**Hand-over after the visit to the converter builder**

They need a screw-terminal aluminium electrolytic capacitor with its own mounting bracket, for the DC link of one frequency converter family. It charges from the rectifier and feeds the load between peaks. Volume is 3,000 a year. This is a mid-priced industrial product: price counts, but a failure in the field costs more.

**Electrical:** 3300 µF ±20 %, 450 V DC, 10 A ripple at 120 Hz, -25 to +85 °C. Keep 8 mm through air and 10 mm over surfaces between the terminals, and from them to earthed metal. The cabinet is locked, so bare terminals are allowed.

**Room:** 175 mm long, 105 mm wide and 100 mm high above the chassis. At most 1.5 kg complete.

**Chassis:** bare metal with four M4 tapped holes on 80 x 86 mm, the 80 lengthwise. Screws go in from above. The mount must be earthed through them.

**Bars:** copper, 16 x 3 mm, one arriving from each side, held by M6 screws at 2.5 Nm. Terminal pitch is 31.7 ±0.3 mm. They will bend the bars to suit our terminal height.

**Case:** we also want to sell the capacitor bare, so keep to the trade's 76.9 mm diameter, +0/-0.8, measured over its insulation.

**Duty:** 10 g shocks in any direction during transport. If it is reversed or worn out, it must let its gas out by itself and not burst.

**Service:** a fitter changes the capacitor with hand tools and leaves the mount on the chassis. The terminal end is open once the bars are off. He must be able to read the polarity with the capacitor in place.

**Our means:** as usual in this trade, we have winding, impregnating and ageing, welding, machining, presses, sheet metal work and moulding. Outside suppliers cover castings, profiles, stampings, springs, foil, plating, printed parts and standard hardware.

---

**What 3300 µF does to the layout**

At 450 V the capacitor stores ½ × 0.0033 × 450² = 334 J. I reckon on etched anode foil giving about 0.3 µF/cm², so I need 1.1 m² of it: 10.2 m of foil 108 mm wide. The 76.9 mm case leaves room for a roll of 69 mm. Its foils lie between diameters 12 and 68, an area of 3,519 mm². Divided by 10.2 m, that is 0.35 mm per turn for two foils and their papers, which is reasonable. With paper margins the roll is 115 mm long. Floor, tab room, cover and rim bring the sleeved case to 142 mm.

That rules out standing it up, because the room is 100 mm high. Lying down, I see three mounts. A stud in the can's floor would tie the can to the earthed bracket, and the can is near minus potential. Two saddle straps would fit, but they leave the floor in air, and the floor is where I can best draw heat from the roll. So I clamp the can lengthwise: its floor against an upright, an end plate on its front rim, and four M4 rods between them. The fitter undoes four nuts and draws the can out forwards.

**The mount**

The bracket is 2 mm 5052-H32 sheet. Steel of the same thickness would add about 180 g and take 1.35 kg over the limit. Thinner steel would pass, but aluminium also spreads the heat and earths on bare metal without plating. Laser cutting or punching, then three brake bends, suits 3,000 a year without a press tool. The foot has four ears with 4.8 mm holes. At 86 mm pitch the screws' centres stand 4.6 mm outside the can's flank, so a driver comes straight down past it.

The front of the can rests on a tongue stepped up to 9 mm above the chassis. A 7 mm cable tie goes round can and tongue, lying over the can's bead and in two notches. Under the tongue it bows down, and still clears the chassis by 2.9 mm. The capacitor weighs about 1.1 kg, so 10 g is 110 N. If the tongue took all of it, the stress at its root would be 110 × 16.5 / (30 × 2² / 6) = 91 MPa, which the sheet bears, as it yields at 160 MPa or more.

The nuts get only 0.2 Nm. With a friction factor of 0.25 that is 0.2 / (0.25 × 0.004) = 200 N a rod, 800 N in all. An ordinary M4 torque would bend the upright for good. Such low torque needs serrated washers and thread lock.

The end plate cannot be metal: the posts pass its holes with 0.75 mm to spare. I rout it from 4 mm phenolic laminate. The posts stand 1 mm proud of it, so the bars seat on the posts and not on the plate.

**Keeping gas and electrolyte in, until they must come out**

A vent scored in the can's floor would open against the upright. So the vent goes in the cover, uppermost, behind a slot in the end plate. It is a moulded silicone button with a hollow stem and a 0.7 mm crown that balloons and bursts. For a 1 mm crown I estimate 5.4 bar, with a scatter of roughly 4 to 8. The pressure goes roughly with the thickness, so 0.7 mm gives 3.8 bar, and 2.8 to 5.6 with the scatter. Everything else must hold 8 bar, to keep a margin over the strongest plug.

The can is impact-extruded 3003 with a 1.2 mm wall and 5 mm floor. At 8 bar the wall sees 0.8 × 36.8 / 1.2 = 25 MPa, and the floor 0.75 × 0.8 × 36.8² / 5² = 33 MPa. The cover is pushed out with 0.8 × π × 36.6² = 3,370 N. A bead rolled into the can stops it inwards, and a curled lip bearing on a 45° shoulder stops it outwards. The same lip squeezes a 3 mm EPDM ring by 0.75 mm, or 25 %.

A rubber-faced laminate cover would need the terminals riveted through it, with two more joints to seal. I press the cover in phenolic round the terminals instead. Each terminal is turned from hard-drawn aluminium bar, with a knurl against turning, a groove against pulling out and a blind M6 thread.

**The roll and its tabs**

Each foil has three 10 x 0.2 mm tabs, one in the middle of each third of its length, which keeps the current's path in the foil short. A pack of three is 6 mm², so 10 A gives 1.7 A/mm². The tabs are long enough for the cover to lie beside the roll during welding, and then fold into the 6.6 mm between roll and posts.

The roll must not shake on its tabs. A tapered pin on the can's floor and a peg under the cover wedge in its 10 mm core, and two ribs press it down. The cathode foil stands out of the paper and is crushed on the floor, to pass heat. From there the heat goes through a soft 0.7 mm filler pad, inside the opening of the PET sleeve, and a 0.5 mm insulating pad into the upright. The filler starts 46 mm across. Pressed to the sleeve's 0.4 mm it spreads to 61, inside the 63 mm opening.

Pads are die-cut; plug and ring are moulded rubber. Rods, nuts, washers, screws, tie and self-clinching standoffs are bought.

**Order of work**

The cover is pressed round the terminals, then gets its vent plug and seal ring. The tabs are welded to the foils, and the roll is wound, taped and impregnated. The tabs are welded to the terminals and folded as the peg enters the core. The can goes on and is beaded and curled; the sleeve is shrunk on, the capacitor is aged under voltage, and the filler is stuck to the floor. The bracket receives standoffs, rods and insulating pad. Then come capacitor, plate, washers, nuts and tie, and last the terminal screws.

**Against the brief**

- Capacitance, voltage and temperature range: to be tested. Tabs and terminals are of capacitor grade, 99.99 % aluminium, to keep leakage low.
- Ripple: the tabs meet it, with 1.9 A/mm² even at the 11.3 A that I rate the capacitor for, and about 0.2 W lost in all six; the roll's temperature is to be tested.
- Room: met, 155 x 95 x 91.4 mm. Mass: met, 1.35 kg.
- Chassis holes and earthing: met, through the four screws on bare metal.
- Case: 76.8 mm as drawn, but only 0.1 mm is left upwards, so can and sleeve need close tolerances. These aren't set yet, so it isn't shown as met; a can 0.3 mm smaller would sit in the middle of the range. Pitch: met at 31.7 mm; moulding shrinkage may bring it to 31.5, still inside.
- Bars: met. They must leave sideways, as asked, because the earthed rod ends stand 5.5 mm beyond the post faces. A flat bus plate would not fit.
- Terminal torque: the post meets it. For 2.5 Nm its neck sees 7 MPa, and its thread, with 8.3 mm engaged and a pull of about 2,100 N, some 18 MPa; this aluminium yields in shear at about 60. The can is kept from turning by friction, about 0.2 × 800 N × 25 mm = 4 Nm at its base; to be tested.
- Insulation: met for the terminals, with 14.7 mm between posts and 16.9 mm from a bar to the nearest washer. The can itself has only the 0.4 mm sleeve and 7.5 mm of surface between it and the bracket, which is functional insulation and no more. Whether the 10 mm applies to the can too must be asked of the buyer; if so, the sleeve's opening must shrink to 58 mm, and the filler with it.
- 10 g: met downwards, where friction of about 0.2 × 800 = 160 N holds the rear's half of the load, and lengthwise with 800 N of clamping against 110 N, and 110 × 46 / (77 × 2² / 6) = 99 MPa at the upright's bend, again below yield. Upwards and sideways it is to be tested; sideways the front has only friction and the tie, and if it shifts, the tongue needs raised sides.
- Venting: to be tested on samples. At 8 bar I estimate the inner skin of the curled lip to be about at yield. A 1 mm crown, which may hold until then, would leave nothing in hand against a burst. With 0.7 mm the strongest plugs open at about 5.6 bar, 70 % of what the lip holds. A thinner crown may also open sooner in hot running, so the test must show that the weakest plugs, at about 2.8 bar, stay shut there. If they don't, the crown must be thicker and the can's lip stronger.
- Service: met with hand tools; the tie is cut and replaced.
- Polarity: met, by raised signs seen through the plate's slot. A pip on the cover stops the plate seating on a can that is turned round. But the rods form a square, so with a square plate, can and plate could still be turned together. The instruction says "slot up", but words are not enough against a reversed capacitor. So the plate reaches 44 mm from the can's axis at the top and sides, and only 38 at the bottom, where the tongue lies at 38.4. Turned, it meets the tongue's end 5.5 mm short of its seat, and the 1 mm of rod then left in front of it takes no nut. To get it over the tongue, all four rods would have to be bent up by 5 mm.
- Price: not costed.

design.py (build123d, millimetres) builds the pieces and their assembly, and ends with product, the parts list, where each made piece names the folder of its shop programs. Its other words: bodies: what moves as one, the first standing still; joins: how the copies of a body hold; joints: a tree, each at 0 in the pose drawn; flexible: thin and springy; stops: copies that meet at the end of a range; order: each copy with the way it comes from, and how far; show: about six seconds of the product at work; stands: false if it is held, hung or bolted down; mounted: what a wall, door or bench holds; set: formed after fitting; comes_out: pulls right out; part_of: the larger machine; in_place: wound, tied or threaded where it sits; yearly: how many are made in a year; spec: the ratings, loads, sizes and flows of such a product; tools: tool points with their payload.

FILE: design.py
"""Screw-terminal aluminium electrolytic capacitor, 3300 uF 450 V, clamped in a tie-rod bracket."""
from math import acos, atan2, degrees, radians, sqrt, tan

from build123d import *


# Bracket; its foot is bolted to the chassis, and earths it
SHEET, BEND_R = 2, 2
BRACKET_W, UPRIGHT_H, FOOT_L, CORNER = 77, 85.5, 122.5, 3.5
EAR_SPAN, EAR_TIP = 95, 12
FIX_D, FIX_X, FIX_PITCH_X, FIX_PITCH_Y = 4.8, 32.5, 80, 86  # ISO 273 coarse holes for M4 chassis screws
TONGUE_W, TONGUE_TOP, TONGUE_END, TONGUE_CORNER = 30, 9, 150, 2
JOG_X, JOG_ANGLE = 118.5, 50  # the step is sloped to clear the brake's die
RELIEF_W, RELIEF_X = 3, 117
NECK_W, NECK_L, TIE_X = 20, 10, 133.5

# Clamp: 0.2 Nm on each nut, about 200 N a rod; more would dish the upright
ROD_D, ROD_L, ROD_PITCH, ROD_START = 4, 147, 60, 8
STANDOFF_D, STANDOFF_L, STANDOFF_AF, STANDOFF_HEAD = 7.1, 14, 7.9, 0.8
STANDOFF_NECK, STANDOFF_THREAD = 6.2, 6.5  # the sheet flows into the neck
PLATE_W, PLATE_T, PLATE_ROD_HOLE, PLATE_POST_HOLE = 76, 4, 4.5, 18.5  # passes the standard's largest post, 17.7
PLATE_KEY = 6  # wider by this at top and sides: a turned plate runs into the tongue
SLOT_W, SLOT_L, SLOT_Y = 10, 20, 14.5
WASHER_D, WASHER_BORE, WASHER_T = 10.2, 4.1, 0.9
NUT_AF, NUT_H = 7, 3.2
PAD_D, PAD_T = 77, 0.5
FILLER_D, FILLER_T = 46, 0.7  # it spreads to 61 at most, and follows the upright as that dishes
TIE_W, TIE_T, TIE_BOW = 7, 1.6, 2.5
TIE_HEAD_W, TIE_HEAD_L, TIE_HEAD_H, TIE_HEAD_ANGLE, TIE_HEAD_LEAN = 12.5, 9, 9, 215, 15

# Can and sleeve: the standard 76.9 case, +0/-0.8
CAN_R, CASE_L = 38, 142
FLOOR_R, CURL_R, SLEEVE_DIP = 2, 2.5, 0.4
CURL_ANGLE = 295  # the lip's edge runs on past the seal, up to the wall
WALL, FLOOR_T, HEEL_R, PIN_L = 1.2, 5, 2.5, 12  # floor, bead and lip outlast the vent
BEAD_DEPTH, BEAD_R = 2.5, 2  # narrower than the tie, which bears on both its shoulders
SLEEVE_T = 0.4
SLEEVE_OPENING = 63  # 7.5 of creepage from the bare floor to the upright
CAN_L = CASE_L - 2 * SLEEVE_T
CASE_R = CAN_R + SLEEVE_T

# Cover, seal and vent; the cover's underside is level with the bead
COVER_R, COVER_T, STEP_R, STEP_Z = 36.6, 9.5, 34, 3.5
COLLAR_D, COLLAR_H = 21, 1
RIB_T, RIB_REACH, RIB_BITE, RIB_ANGLES = 3, 30, 1.5, (70, -70)  # between the poles, clear of the welds
PEG_L, PEG_TIP_R, PEG_TAPER = 10, 2.5, 2  # peg and floor pin widen from the core's size and wedge in it
SEAL_W, SEAL_T, SEAL_SQUEEZE = 1.9, 3, 0.75  # shut in by step, wall and lip
DRAFT = 1.5
VENT_Y, VENT_D, DISH_D, DISH_DEPTH = 18, 5.8, 14, 1.8
VENT_HOLE, VENT_LAND, VENT_LEAD, VENT_WELL = 5, 2.5, 0.5, 8
VENT_STEM, VENT_BORE, VENT_HEAD, VENT_CROWN = 5.4, 3.5, 1.2, 0.7  # the bore stays 3 wide when fitted
VENT_FLANGE_D, VENT_FLANGE_T, VENT_SQUEEZE = 7.6, 1.2, 0.2
SIGN_L, SIGN_W, SIGN_H, SIGN_PITCH, SIGN_Y = 3.4, 0.8, 0.4, 5, 9  # minus and plus, read through the slot
PIP_D, PIP_H, PIP_AT = 5, 3.5, (17, -18)  # the plate seats only with its slot over the vent
PIP_POCKET_D, PIP_POCKET_DEPTH = 8, 2.5

# Terminals: M6 posts at the standard pitch of the 76.9 case; lugs and bars leave sideways, between the nuts
POST_PITCH, POST_D, POST_PROUD, POST_CHAMFER = 31.7, 17, 5, 0.3
POST_L, POST_HEAD, SHANK_D = 20, 7.6, 14
KEY_D, KEY_W = 12.5, 2  # groove that keys the post in the cover
KEY_Z = POST_L - POST_HEAD - KEY_W
THREAD_D, THREAD_L, TAP_DRILL, DRILL_L, DRILL_TIP = 6, 14.5, 5, 16.1, 1.5  # 12 of full thread
SCREW_L, SCREW_HEAD_D, SCREW_HEAD_H = 12, 11.6, 3.6  # ISO 1580 M6: the head is 11.57 to 12 across
LOCK_D, LOCK_BORE, LOCK_T = 11, 6.4, 0.7  # under the screw's head

# Winding and tabs
ROLL_D, ROLL_L, CORE_D = 69, 115, 10
FOIL_IN_D, FOIL_OUT_D = 12, 68  # the turns inside and outside these are paper only
FOIL_W, WRAP_T = 108, 0.5
CATHODE_OUT = 1  # the cathode's edge stands out of the paper and is crushed on the floor, to pass the heat
TAB_RADII = (15, 24.5, 31)  # a tab in the middle of each third of each foil
TAB_W, TAB_T, TAB_DEEP, TAB_BEND_R = 10, 0.2, 90, 0.6
FOLD_IN, FOLD_OUT, FOLD_GAP = 7.5, 31, 1.6

# Places
AXIS_Z = TONGUE_TOP + CASE_R
CAN_X = SHEET + PAD_T + SLEEVE_T
PLATE_X = SHEET + PAD_T + CASE_L
POST_X = PLATE_X + POST_PROUD
POST_Z = POST_X - CAN_X - POST_L
BEAD_Z = CAN_L - 2 * CURL_R + SEAL_SQUEEZE - SEAL_T - STEP_Z
RIB_H = BEAD_Z - FLOOR_T - ROLL_L + RIB_BITE
TAB_LEG = POST_Z - FLOOR_T - ROLL_L + TAB_DEEP
VENT_Z = COVER_T - DISH_DEPTH - VENT_LAND
EAR_OUT = (EAR_SPAN - BRACKET_W) / 2
JOG_RISE = TONGUE_TOP - SHEET
JOG_RUN = JOG_RISE / tan(radians(JOG_ANGLE))
ROD_PLACES = GridLocations(ROD_PITCH, ROD_PITCH, 2, 2).locations
POST_PLACES = GridLocations(POST_PITCH, 0, 2, 1).locations
TAB_PLACES = PolarLocations(0, 2, 180).locations
ON_BASE = (Align.CENTER, Align.CENTER, Align.MIN)


def station(x):
    """The plane square to the can's axis at x."""
    return Plane.YZ.offset(x).shift_origin((x, 0, AXIS_Z))


def foot_edge():
    """One side of the foot, from the rear ear round to the root of the tongue."""
    side, tip, front = BRACKET_W / 2, EAR_SPAN / 2, FIX_X + FIX_PITCH_X
    flat, root, relief = EAR_TIP / 2, EAR_TIP / 2 + EAR_OUT, TONGUE_W / 2 + RELIEF_W
    return [(FIX_X - root, side), (FIX_X - flat, tip), (FIX_X + flat, tip), (FIX_X + root, side),
            (front - root, side), (front - flat, tip), (FOOT_L - CORNER, tip), (FOOT_L, tip - CORNER),
            (FOOT_L, relief), (RELIEF_X, relief), (RELIEF_X, TONGUE_W / 2)]


def tongue_edge():
    """One side of the tongue, from the notch for the tie to the tip."""
    side, back, front = TONGUE_W / 2, TIE_X - NECK_L / 2, TIE_X + NECK_L / 2
    return [(back, side), (back, NECK_W / 2), (front, NECK_W / 2), (front, side - TONGUE_CORNER),
            (front + TONGUE_CORNER, side), (TONGUE_END - TONGUE_CORNER, side), (TONGUE_END, side - TONGUE_CORNER)]


def both_sides(edge):
    return [(x, -y) for x, y in edge] + edge[::-1]


def make_bracket(clinch_hole=None):
    """As clinched onto its standoffs, or before that with plain holes of the given size."""
    with BuildPart() as bracket:
        with BuildSketch(Plane.XZ):
            with BuildLine():
                FilletPolyline((0, UPRIGHT_H), (0, 0), (FOOT_L, 0), radius=BEND_R + SHEET)
                offset(amount=SHEET, side=Side.LEFT)
            make_face()
        extrude(amount=EAR_SPAN / 2, both=True)
        with BuildSketch():
            Polygon(*both_sides([(0, BRACKET_W / 2)] + foot_edge()), align=None)
            with Locations((FIX_X + FIX_PITCH_X / 2, 0)), GridLocations(FIX_PITCH_X, FIX_PITCH_Y, 2, 2):
                Circle(FIX_D / 2, mode=Mode.SUBTRACT)
        extrude(amount=UPRIGHT_H, mode=Mode.INTERSECT)
        chamfer(bracket.edges().filter_by(Axis.X).group_by(Axis.Z)[-1], CORNER)
        with BuildPart():  # the tongue, joggled up under the can
            with BuildSketch(Plane.XZ):
                with BuildLine():
                    low, high = SHEET / 2, TONGUE_TOP - SHEET / 2
                    FilletPolyline((0, low), (JOG_X, low), (JOG_X + JOG_RUN, high), (TONGUE_END, high),
                                   radius=BEND_R + SHEET / 2)
                    offset(amount=SHEET / 2)
                make_face()
            extrude(amount=TONGUE_W / 2, both=True)
            with BuildSketch():
                Polygon(*both_sides([(RELIEF_X, TONGUE_W / 2)] + tongue_edge()), align=None)
            extrude(amount=TONGUE_TOP, mode=Mode.INTERSECT)
        with Locations((RELIEF_X, 0)), GridLocations(0, TONGUE_W + RELIEF_W, 1, 2):  # the reliefs end round
            Hole(RELIEF_W / 2)
        with BuildSketch(station(0)), Locations(*ROD_PLACES):
            Circle((clinch_hole or STANDOFF_NECK) / 2)
        extrude(amount=SHEET, mode=Mode.SUBTRACT)
        if not clinch_hole:
            with BuildSketch(station(0)), Locations(*ROD_PLACES):
                RegularPolygon(STANDOFF_AF / 2, 6, major_radius=False, rotation=30)
            extrude(amount=STANDOFF_HEAD, mode=Mode.SUBTRACT)
    return bracket.part


def make_end_plate():
    with BuildPart() as plate:
        with BuildSketch() as outline:
            with Locations((0, PLATE_KEY / 2)):  # only the lower edge clears the tongue
                Rectangle(PLATE_W + 2 * PLATE_KEY, PLATE_W + PLATE_KEY)
            chamfer(outline.vertices(), CORNER)
            with Locations((0, SLOT_Y)):
                SlotOverall(SLOT_L, SLOT_W, rotation=90, mode=Mode.SUBTRACT)
        extrude(amount=PLATE_T)
        with Locations(*ROD_PLACES):
            Hole(PLATE_ROD_HOLE / 2)
        with Locations(*POST_PLACES):
            Hole(PLATE_POST_HOLE / 2)
        with Locations(PIP_AT):
            Cylinder(PIP_POCKET_D / 2, PIP_POCKET_DEPTH, align=ON_BASE, mode=Mode.SUBTRACT)
    return plate.part


def make_insulating_pad(diameter=PAD_D, thickness=PAD_T):
    with BuildPart() as pad:
        Cylinder(diameter / 2, thickness, align=ON_BASE)
    return pad.part


def make_filler_pad():
    return make_insulating_pad(FILLER_D, FILLER_T)


def peg_r(length):
    """Radius of the floor's pin or the cover's peg, so far from its tip."""
    return CORE_D / 2 + length * tan(radians(PEG_TAPER))


def cup_section(height):
    """Half section of the extruded cup: thick floor, centre pin and straight wall."""
    bore_r, tip_z = CAN_R - WALL, FLOOR_T + PIN_L
    with BuildSketch(mode=Mode.PRIVATE) as section:
        with BuildLine():
            outside = FilletPolyline((0, 0), (CAN_R, 0), (CAN_R, height), radius=FLOOR_R)
            inside = FilletPolyline((bore_r, height), (bore_r, FLOOR_T), (peg_r(PIN_L), FLOOR_T), (peg_r(0), tip_z),
                                    (0, tip_z), radius=[HEEL_R, CATHODE_OUT / 2, PEG_TIP_R])
            Line(outside @ 1, inside @ 0)
            Line(inside @ 1, outside @ 0)
        make_face()
    return section.face()


def make_can():
    """As beaded and curled round the cover."""
    cup = cup_section(ROLL_L)
    with BuildPart() as can:
        with BuildSketch(Plane.XZ):
            with BuildLine():  # the lip's round bears on the seal and on the cover's shoulder
                CenterArc((CAN_R - CURL_R, CAN_L - CURL_R), CURL_R - WALL / 2, 0, CURL_ANGLE)
            trace(line_width=WALL)
            with BuildLine():
                FilletPolyline((CAN_R, ROLL_L), (CAN_R, BEAD_Z - BEAD_DEPTH), (CAN_R - BEAD_DEPTH, BEAD_Z),
                               (CAN_R, BEAD_Z + BEAD_DEPTH), (CAN_R, CAN_L - CURL_R), radius=BEAD_R)
                offset(amount=WALL, side=Side.LEFT)
            make_face()
            add(cup)
        revolve()
    return can.part


def make_sleeve():
    """As shrunk: it wraps both rims and sags a little over the bead."""
    sag_r = (BEAD_DEPTH ** 2 + SLEEVE_DIP ** 2) / (2 * SLEEVE_DIP)
    with BuildPart() as sleeve:
        with BuildSketch(Plane.XZ):
            for skin, mode in ((SLEEVE_T, Mode.ADD), (0, Mode.SUBTRACT)):
                with BuildSketch(mode=mode) as side:
                    with Locations((0, -skin)):
                        Rectangle(CAN_R + skin, CAN_L + 2 * skin, align=Align.MIN)
                    for end, radius in ((0, FLOOR_R), (-1, CURL_R)):
                        fillet(side.vertices().group_by(Axis.Y)[end].sort_by(Axis.X)[-1], radius + skin)
                    with Locations((CAN_R - SLEEVE_DIP + sag_r, BEAD_Z)):
                        Circle(sag_r - skin, mode=Mode.SUBTRACT)
            Rectangle(SLEEVE_OPENING, 2 * CASE_L, mode=Mode.SUBTRACT)
        revolve()
    return sleeve.part


def make_winding():
    """Anode foil, cathode foil and soaked papers, as the room that they fill in the shut can."""
    with BuildPart() as winding:
        Cylinder(FOIL_OUT_D / 2, CATHODE_OUT, align=ON_BASE)
        Hole(FOIL_IN_D / 2)
        with Locations((0, 0, CATHODE_OUT)):
            Cylinder(ROLL_D / 2, ROLL_L - CATHODE_OUT, align=ON_BASE)
        Hole(CORE_D / 2)
        with BuildSketch(Plane.XY.offset(ROLL_L)):
            for radius in TAB_RADII:
                with PolarLocations(radius + TAB_T / 2, 2):
                    Rectangle(TAB_T, TAB_W)
        extrude(amount=-TAB_DEEP, mode=Mode.SUBTRACT)
        # wound plain: pin and peg open the core's ends, and the ribs dent the paper's margin
        Cone(peg_r(PIN_L), peg_r(0), PIN_L, align=ON_BASE, mode=Mode.SUBTRACT)
        with Locations((0, 0, ROLL_L - PEG_L)):
            Cone(peg_r(0), peg_r(PEG_L), PEG_L, align=ON_BASE, mode=Mode.SUBTRACT)
        for angle in RIB_ANGLES:
            with BuildSketch(Plane.XY.offset(BEAD_Z - FLOOR_T)):
                Rectangle(2 * RIB_REACH, RIB_T, rotation=angle)
            extrude(amount=-RIB_H, taper=DRAFT, mode=Mode.SUBTRACT)
    return winding.part


def make_wrap():
    with BuildPart() as wrap:
        Cylinder(ROLL_D / 2 + WRAP_T, FOIL_W)
        Hole(ROLL_D / 2)
    return wrap.part


def make_tab(layer):
    """One of a pole's three tabs. Their folds store 50 of slack or more, so the cover lies beside the roll for welding."""
    radius, under, pack = TAB_RADII[layer], layer * TAB_T, len(TAB_RADII) * TAB_T
    inner, outer, top = FOLD_IN + under, FOLD_OUT + under, under - pack
    middle, low = -pack - FOLD_GAP - under, top - 2 * (pack + FOLD_GAP)
    with BuildPart() as tab:  # the soft leg takes the curve of its turn; drawn flat
        with BuildSketch(Plane.XZ):
            with BuildLine():
                FilletPolyline((radius, -TAB_LEG), (radius, low), (inner, low), (inner, middle), (outer, middle),
                               (outer, top), ((POST_PITCH - SHANK_D) / 2, top),
                               radius=[TAB_BEND_R + wrapped for wrapped in (0, pack - under, pack - under, under, under)])
                offset(amount=TAB_T, side=Side.RIGHT)
            make_face()
        extrude(amount=TAB_W / 2, both=True)
    return tab.part


def make_inner_tab():
    return make_tab(0)


def make_middle_tab():
    return make_tab(1)


def make_outer_tab():
    return make_tab(2)


def make_terminal(tapped=True):
    """The shank is knurled against turning in the cover."""
    with BuildPart() as post:
        Cylinder(SHANK_D / 2, KEY_Z, align=ON_BASE)
        with Locations((0, 0, KEY_Z)):
            Cylinder(KEY_D / 2, KEY_W, align=ON_BASE)
        with Locations((0, 0, KEY_Z + KEY_W)):
            Cylinder(POST_D / 2, POST_HEAD, align=ON_BASE)
        chamfer([post.edges().sort_by(Axis.Z)[end] for end in (0, -1)], POST_CHAMFER)
        if tapped:
            with Locations((0, 0, POST_L)):
                CounterBoreHole(TAP_DRILL / 2, THREAD_D / 2, THREAD_L, DRILL_L)
            with Locations((0, 0, POST_L - DRILL_L - DRILL_TIP)):
                Cone(0, TAP_DRILL / 2, DRILL_TIP, align=ON_BASE, mode=Mode.SUBTRACT)
    return post.part


def make_cover(post_rooms=True):
    seat_r = CAN_R - BEAD_DEPTH - WALL * sqrt(2)  # the 45 degree seat lies on the bead's flank
    shoulder = CAN_R + CAN_L - BEAD_Z - CURL_R * (2 + sqrt(2))  # r + z of the cone that takes the gas load to the lip
    peg_h = RIB_H - RIB_BITE + PEG_L
    with BuildPart() as cover:
        with BuildSketch(Plane.XZ):
            Polygon((0, -peg_h), (peg_r(0), -peg_h), (peg_r(peg_h), 0), (seat_r, 0), (COVER_R, COVER_R - seat_r),
                    (COVER_R, STEP_Z), (STEP_R, STEP_Z), (STEP_R, shoulder - STEP_R), (shoulder - COVER_T, COVER_T),
                    (0, COVER_T), align=None)
        revolve()
        fillet(cover.edges().sort_by(Axis.Z)[0], PEG_TIP_R)
        for angle in RIB_ANGLES:  # ribs hold the winding down on the floor
            with BuildSketch():
                Rectangle(2 * RIB_REACH, RIB_T, rotation=angle)
            extrude(amount=-RIB_H, taper=DRAFT)
        with Locations((0, 0, COVER_T)), Locations(*POST_PLACES):
            Cone(COLLAR_D / 2 + 0.5, COLLAR_D / 2, COLLAR_H, align=ON_BASE)
        with BuildSketch(Plane.XY.offset(COVER_T)), Locations(PIP_AT):
            Circle(PIP_D / 2)
        extrude(amount=PIP_H, taper=DRAFT)
        with BuildSketch(Plane.XY.offset(COVER_T)), Locations((0, SIGN_Y)):
            with GridLocations(SIGN_PITCH, 0, 2, 1):
                Rectangle(SIGN_L, SIGN_W)
            with Locations((SIGN_PITCH / 2, 0)):
                Rectangle(SIGN_W, SIGN_L)
        extrude(amount=SIGN_H)
        with Locations((0, VENT_Y)):
            Cone(VENT_WELL / 2 + VENT_Z * tan(radians(DRAFT)), VENT_WELL / 2, VENT_Z, align=ON_BASE, mode=Mode.SUBTRACT)
            with Locations((0, 0, VENT_Z)):
                Cone(VENT_HOLE / 2 + VENT_LEAD, VENT_HOLE / 2, 2 * VENT_LEAD, align=ON_BASE, mode=Mode.SUBTRACT)
            with Locations((0, 0, COVER_T - DISH_DEPTH)):
                Cone(DISH_D / 4, DISH_D / 2, DISH_DEPTH, align=ON_BASE, mode=Mode.SUBTRACT)
            Hole(VENT_HOLE / 2)
        if post_rooms:
            with Locations((0, 0, POST_Z - BEAD_Z)), Locations(*POST_PLACES):
                add(make_terminal(tapped=False), mode=Mode.SUBTRACT)
    return cover.part


def make_seal_ring():
    with BuildPart() as ring:
        Cylinder(STEP_R + SEAL_W, SEAL_T, align=ON_BASE)
        Hole(STEP_R)
    return ring.part


def make_vent_plug():
    """A short hollow button, pushed in on a blunt pin; its crown balloons and bursts at about 3 to 6 bar."""
    neck = VENT_LAND - VENT_SQUEEZE
    with BuildPart() as plug:
        with Locations((0, 0, -VENT_FLANGE_T)):
            Cylinder(VENT_FLANGE_D / 2, VENT_FLANGE_T, align=ON_BASE)
        Cylinder(VENT_STEM / 2, neck, align=ON_BASE)
        with Locations((0, 0, neck)):
            Cylinder(VENT_D / 2, VENT_HEAD, align=ON_BASE)
        fillet(plug.edges().sort_by(Axis.Z)[-1], (VENT_D - VENT_BORE) / 2)
        with BuildSketch(Plane.XY.offset(-VENT_FLANGE_T)):
            Circle(VENT_BORE / 2)
        extrude(amount=VENT_FLANGE_T + neck + VENT_HEAD - VENT_CROWN, mode=Mode.SUBTRACT)
    return plug.part


def make_standoff():
    with BuildPart() as standoff:
        with BuildSketch():
            RegularPolygon(STANDOFF_AF / 2, 6, major_radius=False, rotation=30)
        extrude(amount=STANDOFF_HEAD)
        Cylinder(STANDOFF_NECK / 2, SHEET, align=ON_BASE)
        with Locations((0, 0, SHEET)):
            Cylinder(STANDOFF_D / 2, STANDOFF_L - SHEET, align=ON_BASE)
        chamfer(standoff.edges().sort_by(Axis.Z)[-1], 0.3)
        with Locations((0, 0, STANDOFF_L)):
            Hole(ROD_D / 2, STANDOFF_THREAD)
    return standoff.part


def make_tie_rod():
    with BuildPart() as rod:
        with BuildSketch():
            Circle(ROD_D / 2)
        extrude(amount=-ROD_L)
        chamfer(rod.edges().filter_by(GeomType.CIRCLE), 0.45)
    return rod.part


def make_contact_washer():
    # a shallow sprung cone, drawn flat
    with BuildPart() as washer:
        Cylinder(WASHER_D / 2, WASHER_T, align=ON_BASE)
        Hole(WASHER_BORE / 2)
        with BuildSketch(Plane.XY.offset(WASHER_T)), PolarLocations(4.1, 36):
            Rectangle(1, 0.25)
        extrude(amount=-0.15, mode=Mode.SUBTRACT)
    return washer.part


def make_nut():
    with BuildPart() as nut:
        Cylinder(NUT_AF / sqrt(3), NUT_H, align=ON_BASE)
        chamfer(nut.edges().filter_by(GeomType.CIRCLE), 0.45)
        with BuildSketch():
            RegularPolygon(NUT_AF / 2, 6, major_radius=False)
        extrude(amount=NUT_H, mode=Mode.INTERSECT)
        Hole(ROD_D / 2)
    return nut.part


def make_lock_washer():
    with BuildPart() as washer:
        with BuildSketch():
            Circle(LOCK_D / 2)
            Circle(LOCK_BORE / 2, mode=Mode.SUBTRACT)
            with PolarLocations(LOCK_BORE / 2, 8):
                Rectangle(2, 1.2, mode=Mode.SUBTRACT)
        extrude(amount=LOCK_T)
    return washer.part


def make_terminal_screw():
    with BuildPart() as screw:
        Cylinder(SCREW_HEAD_D / 2, SCREW_HEAD_H, align=ON_BASE)
        fillet(screw.edges().sort_by(Axis.Z)[-1], 1.8)
        with BuildSketch():
            Circle(THREAD_D / 2)
        extrude(amount=-SCREW_L)
        chamfer(screw.edges().sort_by(Axis.Z)[0], 0.6)
        with Locations((0, 0, SCREW_HEAD_H)):
            Box(SCREW_HEAD_D, 1.6, SCREW_HEAD_H, mode=Mode.SUBTRACT)
    return screw.part


def make_cable_tie():
    """Drawn tight round the can and the tongue's neck, its tail cut off at the head."""
    corner = Vector(NECK_W / 2, -CASE_R - SHEET)
    leaves_at = degrees(atan2(corner.Y, corner.X) + acos(CASE_R / corner.length))
    with BuildPart() as tie:
        with BuildSketch():
            with BuildLine():
                arc = CenterArc((0, 0), CASE_R, leaves_at, 180 - 2 * leaves_at)
                bow = ThreePointArc((-corner.X, corner.Y), (0, corner.Y - TIE_BOW), corner)
                Line(arc @ 1, bow @ 0)
                Line(bow @ 1, arc @ 0)
            bundle = make_face()
            offset(amount=TIE_T)
            add(bundle, mode=Mode.SUBTRACT)
        extrude(amount=TIE_W / 2, both=True)
        seat = Plane(Rot(Z=TIE_HEAD_ANGLE) * Pos(X=CASE_R + TIE_T - 0.3) * Rot(Z=-TIE_HEAD_LEAN) * Plane.YZ.location)
        with BuildPart() as head:
            with BuildSketch(seat):
                RectangleRounded(TIE_HEAD_L, TIE_HEAD_W, 3)
            extrude(amount=TIE_HEAD_H)
            fillet(head.faces().sort_by(Axis(seat.origin, seat.z_dir))[-1].edges(), 1.2)
            with Locations(seat.offset(TIE_HEAD_H)):
                Box(TIE_HEAD_L, 2, 3, mode=Mode.SUBTRACT)  # the barb's slot
                Box(TIE_T, TIE_W, 3, align=(Align.CENTER, Align.CENTER, Align.MAX))  # the cut tail
    return tie.part


if __name__ == "__main__":
    def at(x):
        return station(x).location

    standoff, tie_rod, contact_washer, nut = make_standoff(), make_tie_rod(), make_contact_washer(), make_nut()
    inner_tab, middle_tab, outer_tab = make_inner_tab(), make_middle_tab(), make_outer_tab()
    terminal, lock_washer, screw = make_terminal(), make_lock_washer(), make_terminal_screw()
    assembly = Compound(children=[
        Location() * make_bracket(),  # Bracket-1
        *[at(0) * place * standoff for place in ROD_PLACES],  # Standoff
        *[at(ROD_START + ROD_L) * place * tie_rod for place in ROD_PLACES],  # Tie rod, thread lock
        at(SHEET) * make_insulating_pad(),  # Insulating pad-1
        at(CAN_X - (SLEEVE_T + FILLER_T) / 2) * make_filler_pad(),  # Filler pad-1
        at(CAN_X) * make_can(),  # Can-1
        at(CAN_X) * make_sleeve(),  # Sleeve-1
        at(CAN_X + FLOOR_T) * make_winding(),  # Winding-1
        at(CAN_X + FLOOR_T + ROLL_L / 2) * make_wrap(),  # Wrap-1
        *[at(CAN_X + POST_Z) * place * inner_tab for place in TAB_PLACES],  # Inner tab
        *[at(CAN_X + POST_Z) * place * middle_tab for place in TAB_PLACES],  # Middle tab
        *[at(CAN_X + POST_Z) * place * outer_tab for place in TAB_PLACES],  # Outer tab
        *[at(CAN_X + POST_Z) * place * terminal for place in POST_PLACES],  # Terminal
        at(CAN_X + BEAD_Z) * make_cover(),  # Cover-1
        at(CAN_X + BEAD_Z + STEP_Z) * make_seal_ring(),  # Seal ring-1
        at(CAN_X + BEAD_Z) * Pos(0, VENT_Y, VENT_Z + VENT_SQUEEZE) * make_vent_plug(),  # Vent plug-1
        at(PLATE_X) * make_end_plate(),  # End plate-1
        *[at(PLATE_X + PLATE_T) * place * contact_washer for place in ROD_PLACES],  # Contact washer
        *[at(PLATE_X + PLATE_T + WASHER_T) * place * nut for place in ROD_PLACES],  # Nut, thread lock
        at(TIE_X) * make_cable_tie(),  # Cable tie-1
        *[at(POST_X) * place * lock_washer for place in POST_PLACES],  # Lock washer
        at(POST_X + LOCK_T) * POST_PLACES[0] * Rot(Z=20) * screw,  # Terminal screw-1
        at(POST_X + LOCK_T) * POST_PLACES[1] * Rot(Z=75) * screw,  # Terminal screw-2
    ])


def copies(name, count):
    return [f"{name}-{n + 1}" for n in range(count)]


FRONT, BACK = [1, 0, 0], [-1, 0, 0]
POLES = {"minus screw": -POST_PITCH / 2, "plus screw": POST_PITCH / 2}
TABS = ["Inner tab", "Middle tab", "Outer tab"]
product = {
    "name": "Screw-terminal electrolytic capacitor 3300 uF 450 V with bracket",
    "yearly": 3000,
    "pieces": {
        "Bracket": {"folder": "bracket", "material": "aluminium 5052-H32", "finish": "aluminium", "set": True},
        "End plate": {"folder": "end_plate", "material": "phenolic laminate", "finish": "#4b302b plastic"},
        # both pads are filled to conduct heat; the filler is a soft gap grade
        "Insulating pad": {"folder": "insulating_pad", "material": "silicone", "finish": "#d3aaa4 rubber"},
        "Filler pad": {"folder": "filler_pad", "material": "silicone", "finish": "#d3aaa4 rubber"},
        "Can": {"folder": "can", "material": "aluminium 3003-H14", "finish": "aluminium", "set": True},
        "Sleeve": {"folder": "sleeve", "material": "PET", "finish": "black plastic", "set": True},
        "Winding": {"folder": "winding", "material": "aluminium winding",  # with paper and electrolyte
                    "finish": "aluminium"},
        "Wrap": {"folder": "wrap", "material": "insulation winding", "finish": "#d9cfb0 plastic"},
        **{name: {"folder": name.lower().replace(" ", "_"), "material": "aluminium 1199-H14", "finish": "aluminium",
                  "set": True} for name in TABS},
        "Terminal": {"folder": "terminal", "material": "aluminium 1199-H18", "finish": "aluminium"},
        "Cover": {"folder": "cover", "material": "bakelite", "finish": "black plastic"},
        "Seal ring": {"folder": "seal_ring", "material": "rubber EPDM", "finish": "black rubber"},
        "Vent plug": {"folder": "vent_plug", "material": "silicone", "finish": "#cdb48e rubber"},  # 50 Shore A
        "Standoff": {"bought": "blind self-clinching standoff M4x14", "material": "steel", "finish": "zinc steel",
                     "threads": [{"male": False, "d": ROD_D, "pitch": 0.7, "from": [0, 0, STANDOFF_L],
                                  "to": [0, 0, STANDOFF_L - STANDOFF_THREAD]}]},
        "Tie rod, thread lock": {"bought": f"ROD M{ROD_D}x{ROD_L}", "finish": "zinc steel"},
        "Contact washer": {"bought": "serrated conical spring lock washer NF E 25-511 M4", "material": "spring steel",
                           "finish": "zinc steel"},
        "Nut, thread lock": {"bought": "ISO4032 M4", "finish": "zinc steel"},
        "Cable tie": {"bought": "cable tie 7 x 340 with steel barb", "material": "PA6", "finish": "#d6d1a4 plastic",
                      "flexible": True},
        "Lock washer": {"bought": "toothed lock washer DIN 6797 J M6", "material": "spring steel", "finish": "zinc steel"},
        "Terminal screw": {"bought": "slotted pan head screw ISO 1580 M6x12", "material": "steel", "finish": "nickel",
                           "threads": [{"male": True, "d": THREAD_D, "pitch": 1, "from": [0, 0, 0], "to": [0, 0, -SCREW_L]}]},
    },
    # a lock washer comes loose when its screw is out
    "bodies": {"frame": ["Bracket-1"], "minus screw": ["Terminal screw-1"], "plus screw": ["Terminal screw-2"]},
    "joins": [
        *[[standoff, "Bracket-1", "press"] for standoff in copies("Standoff", 4)],  # clinched
        # three tabs are cold-welded to each foil
        *[[tab, "Winding-1", "weld"] for name in TABS for tab in copies(name, 2)],
        # each pack is welded to its terminal in one ultrasonic shot, without melting
        *[[f"{lower}-{n}", f"{upper}-{n}", "weld"] for lower, upper in zip(TABS, TABS[1:] + ["Terminal"]) for n in (1, 2)],
        *[["Cover-1", post, "overmould"] for post in copies("Terminal", 2)],
        ["Wrap-1", "Winding-1", "glue"],  # adhesive tape
        ["Filler pad-1", "Can-1", "glue"],  # both pads have one self-adhesive face
        ["Insulating pad-1", "Bracket-1", "glue"],
        *[[f"Tie rod, thread lock-{n}", f"Standoff-{n}", "glue"] for n in (1, 2, 3, 4)],  # anaerobic thread lock
        ["Vent plug-1", "Cover-1", "snap"],
        ["Can-1", "Cover-1", "crimp"],  # between bead and lip
        ["Cable tie-1", "Sleeve-1", "tie"],
        ["Cable tie-1", "Bracket-1", "tie"],
    ],
    "joints": [{"name": pole, "type": "screw", "on": "frame", "moves": pole, "at": [POST_X, y, AXIS_Z], "axis": FRONT,
                "pitch": 1, "range": [0, 360 * SCREW_L], "comes_out": True} for pole, y in POLES.items()],
    "stops": [{"joint": pole, "at": 0, "between": [f"Terminal screw-{n}", f"Lock washer-{n}"]}
              for n, pole in enumerate(POLES, 1)],
    "order": [
        {"group": "deck", "steps": [
            {"put": copies("Terminal", 2)},
            {"put": ["Cover-1"], "from": BACK, "travel": 30},  # moulded round the terminals
            {"put": ["Vent plug-1"], "from": BACK, "travel": 30},
            {"put": ["Seal ring-1"], "from": FRONT, "travel": 20}]},
        {"group": "element", "steps": [
            *[{"put": copies(name, 2), "from": FRONT, "travel": 100} for name in TABS],
            {"put": ["Winding-1"], "in_place": "wound"},
            {"put": ["Wrap-1"], "in_place": "wound"},
            {"put": ["@deck"], "from": FRONT, "travel": 30}]},  # the tabs are welded straight, then folded
        {"group": "capacitor", "steps": [
            {"put": ["@element"]},
            {"put": ["Can-1"], "from": BACK, "travel": 160},
            {"put": ["Sleeve-1"], "from": BACK, "travel": 160},  # then shrunk; the capacitor is aged under voltage
            {"put": ["Filler pad-1"], "from": BACK, "travel": 20}]},
        {"put": ["Bracket-1"]},
        {"put": copies("Standoff", 4), "from": BACK, "travel": 20},
        {"put": copies("Tie rod, thread lock", 4), "from": FRONT, "travel": 20},
        {"put": ["Insulating pad-1"], "from": FRONT, "travel": 160},
        {"put": ["@capacitor"], "from": FRONT, "travel": 160},
        {"put": ["End plate-1"], "from": FRONT, "travel": 20},
        {"put": copies("Contact washer", 4), "from": FRONT, "travel": 15},
        {"put": copies("Nut, thread lock", 4), "from": FRONT, "travel": 15},  # torqued, then locked with varnish
        {"put": ["Cable tie-1"], "in_place": "tied"},
        {"put": copies("Lock washer", 2), "from": FRONT, "travel": 15},
        {"put": copies("Terminal screw", 2), "from": FRONT, "travel": 20},
    ],
    "show": [{"move": {pole: turned}, "seconds": 1.5} for turned in (2520, 0) for pole in POLES],
    "stands": False,
    "mounted": ["Bracket-1"],
    "part_of": "frequency converter",
    "spec": {
        "size": [ROD_START + ROD_L, EAR_SPAN, AXIS_Z + PLATE_W / 2 + PLATE_KEY],
        # DC volts, ripple current and its frequency, and the peak of its own discharge into a short
        "volts": 450, "amps": 11.3, "hz": 120, "ka": 14, "watts_lost": 4, "cooling": "AN", "grams": 1350,
        "ip": 0,  # bare terminals: cabinet, fuse and bleeder belong to the converter
        "celsius": [-25, 85],
        "mates": [["Terminal-1", "M6"], ["Terminal-2", "M6"], ["Sleeve-1", "capacitor can 76.9"],
                  ["Bracket-1", f"holes {FIX_PITCH_X}"], ["Bracket-1", f"holes {FIX_PITCH_Y}"]],
        "swap": {"pull": FRONT, "grip": "Sleeve-1", "release": "four nuts and the cable tie", "live": False, "tools": True},
        "loads": [{"in": "Can-1", "bar": 8}, {"on": "Can-1", "newtons": 110, "way": [0, 0, -1]}],  # above the vent; 10 g
    },
}
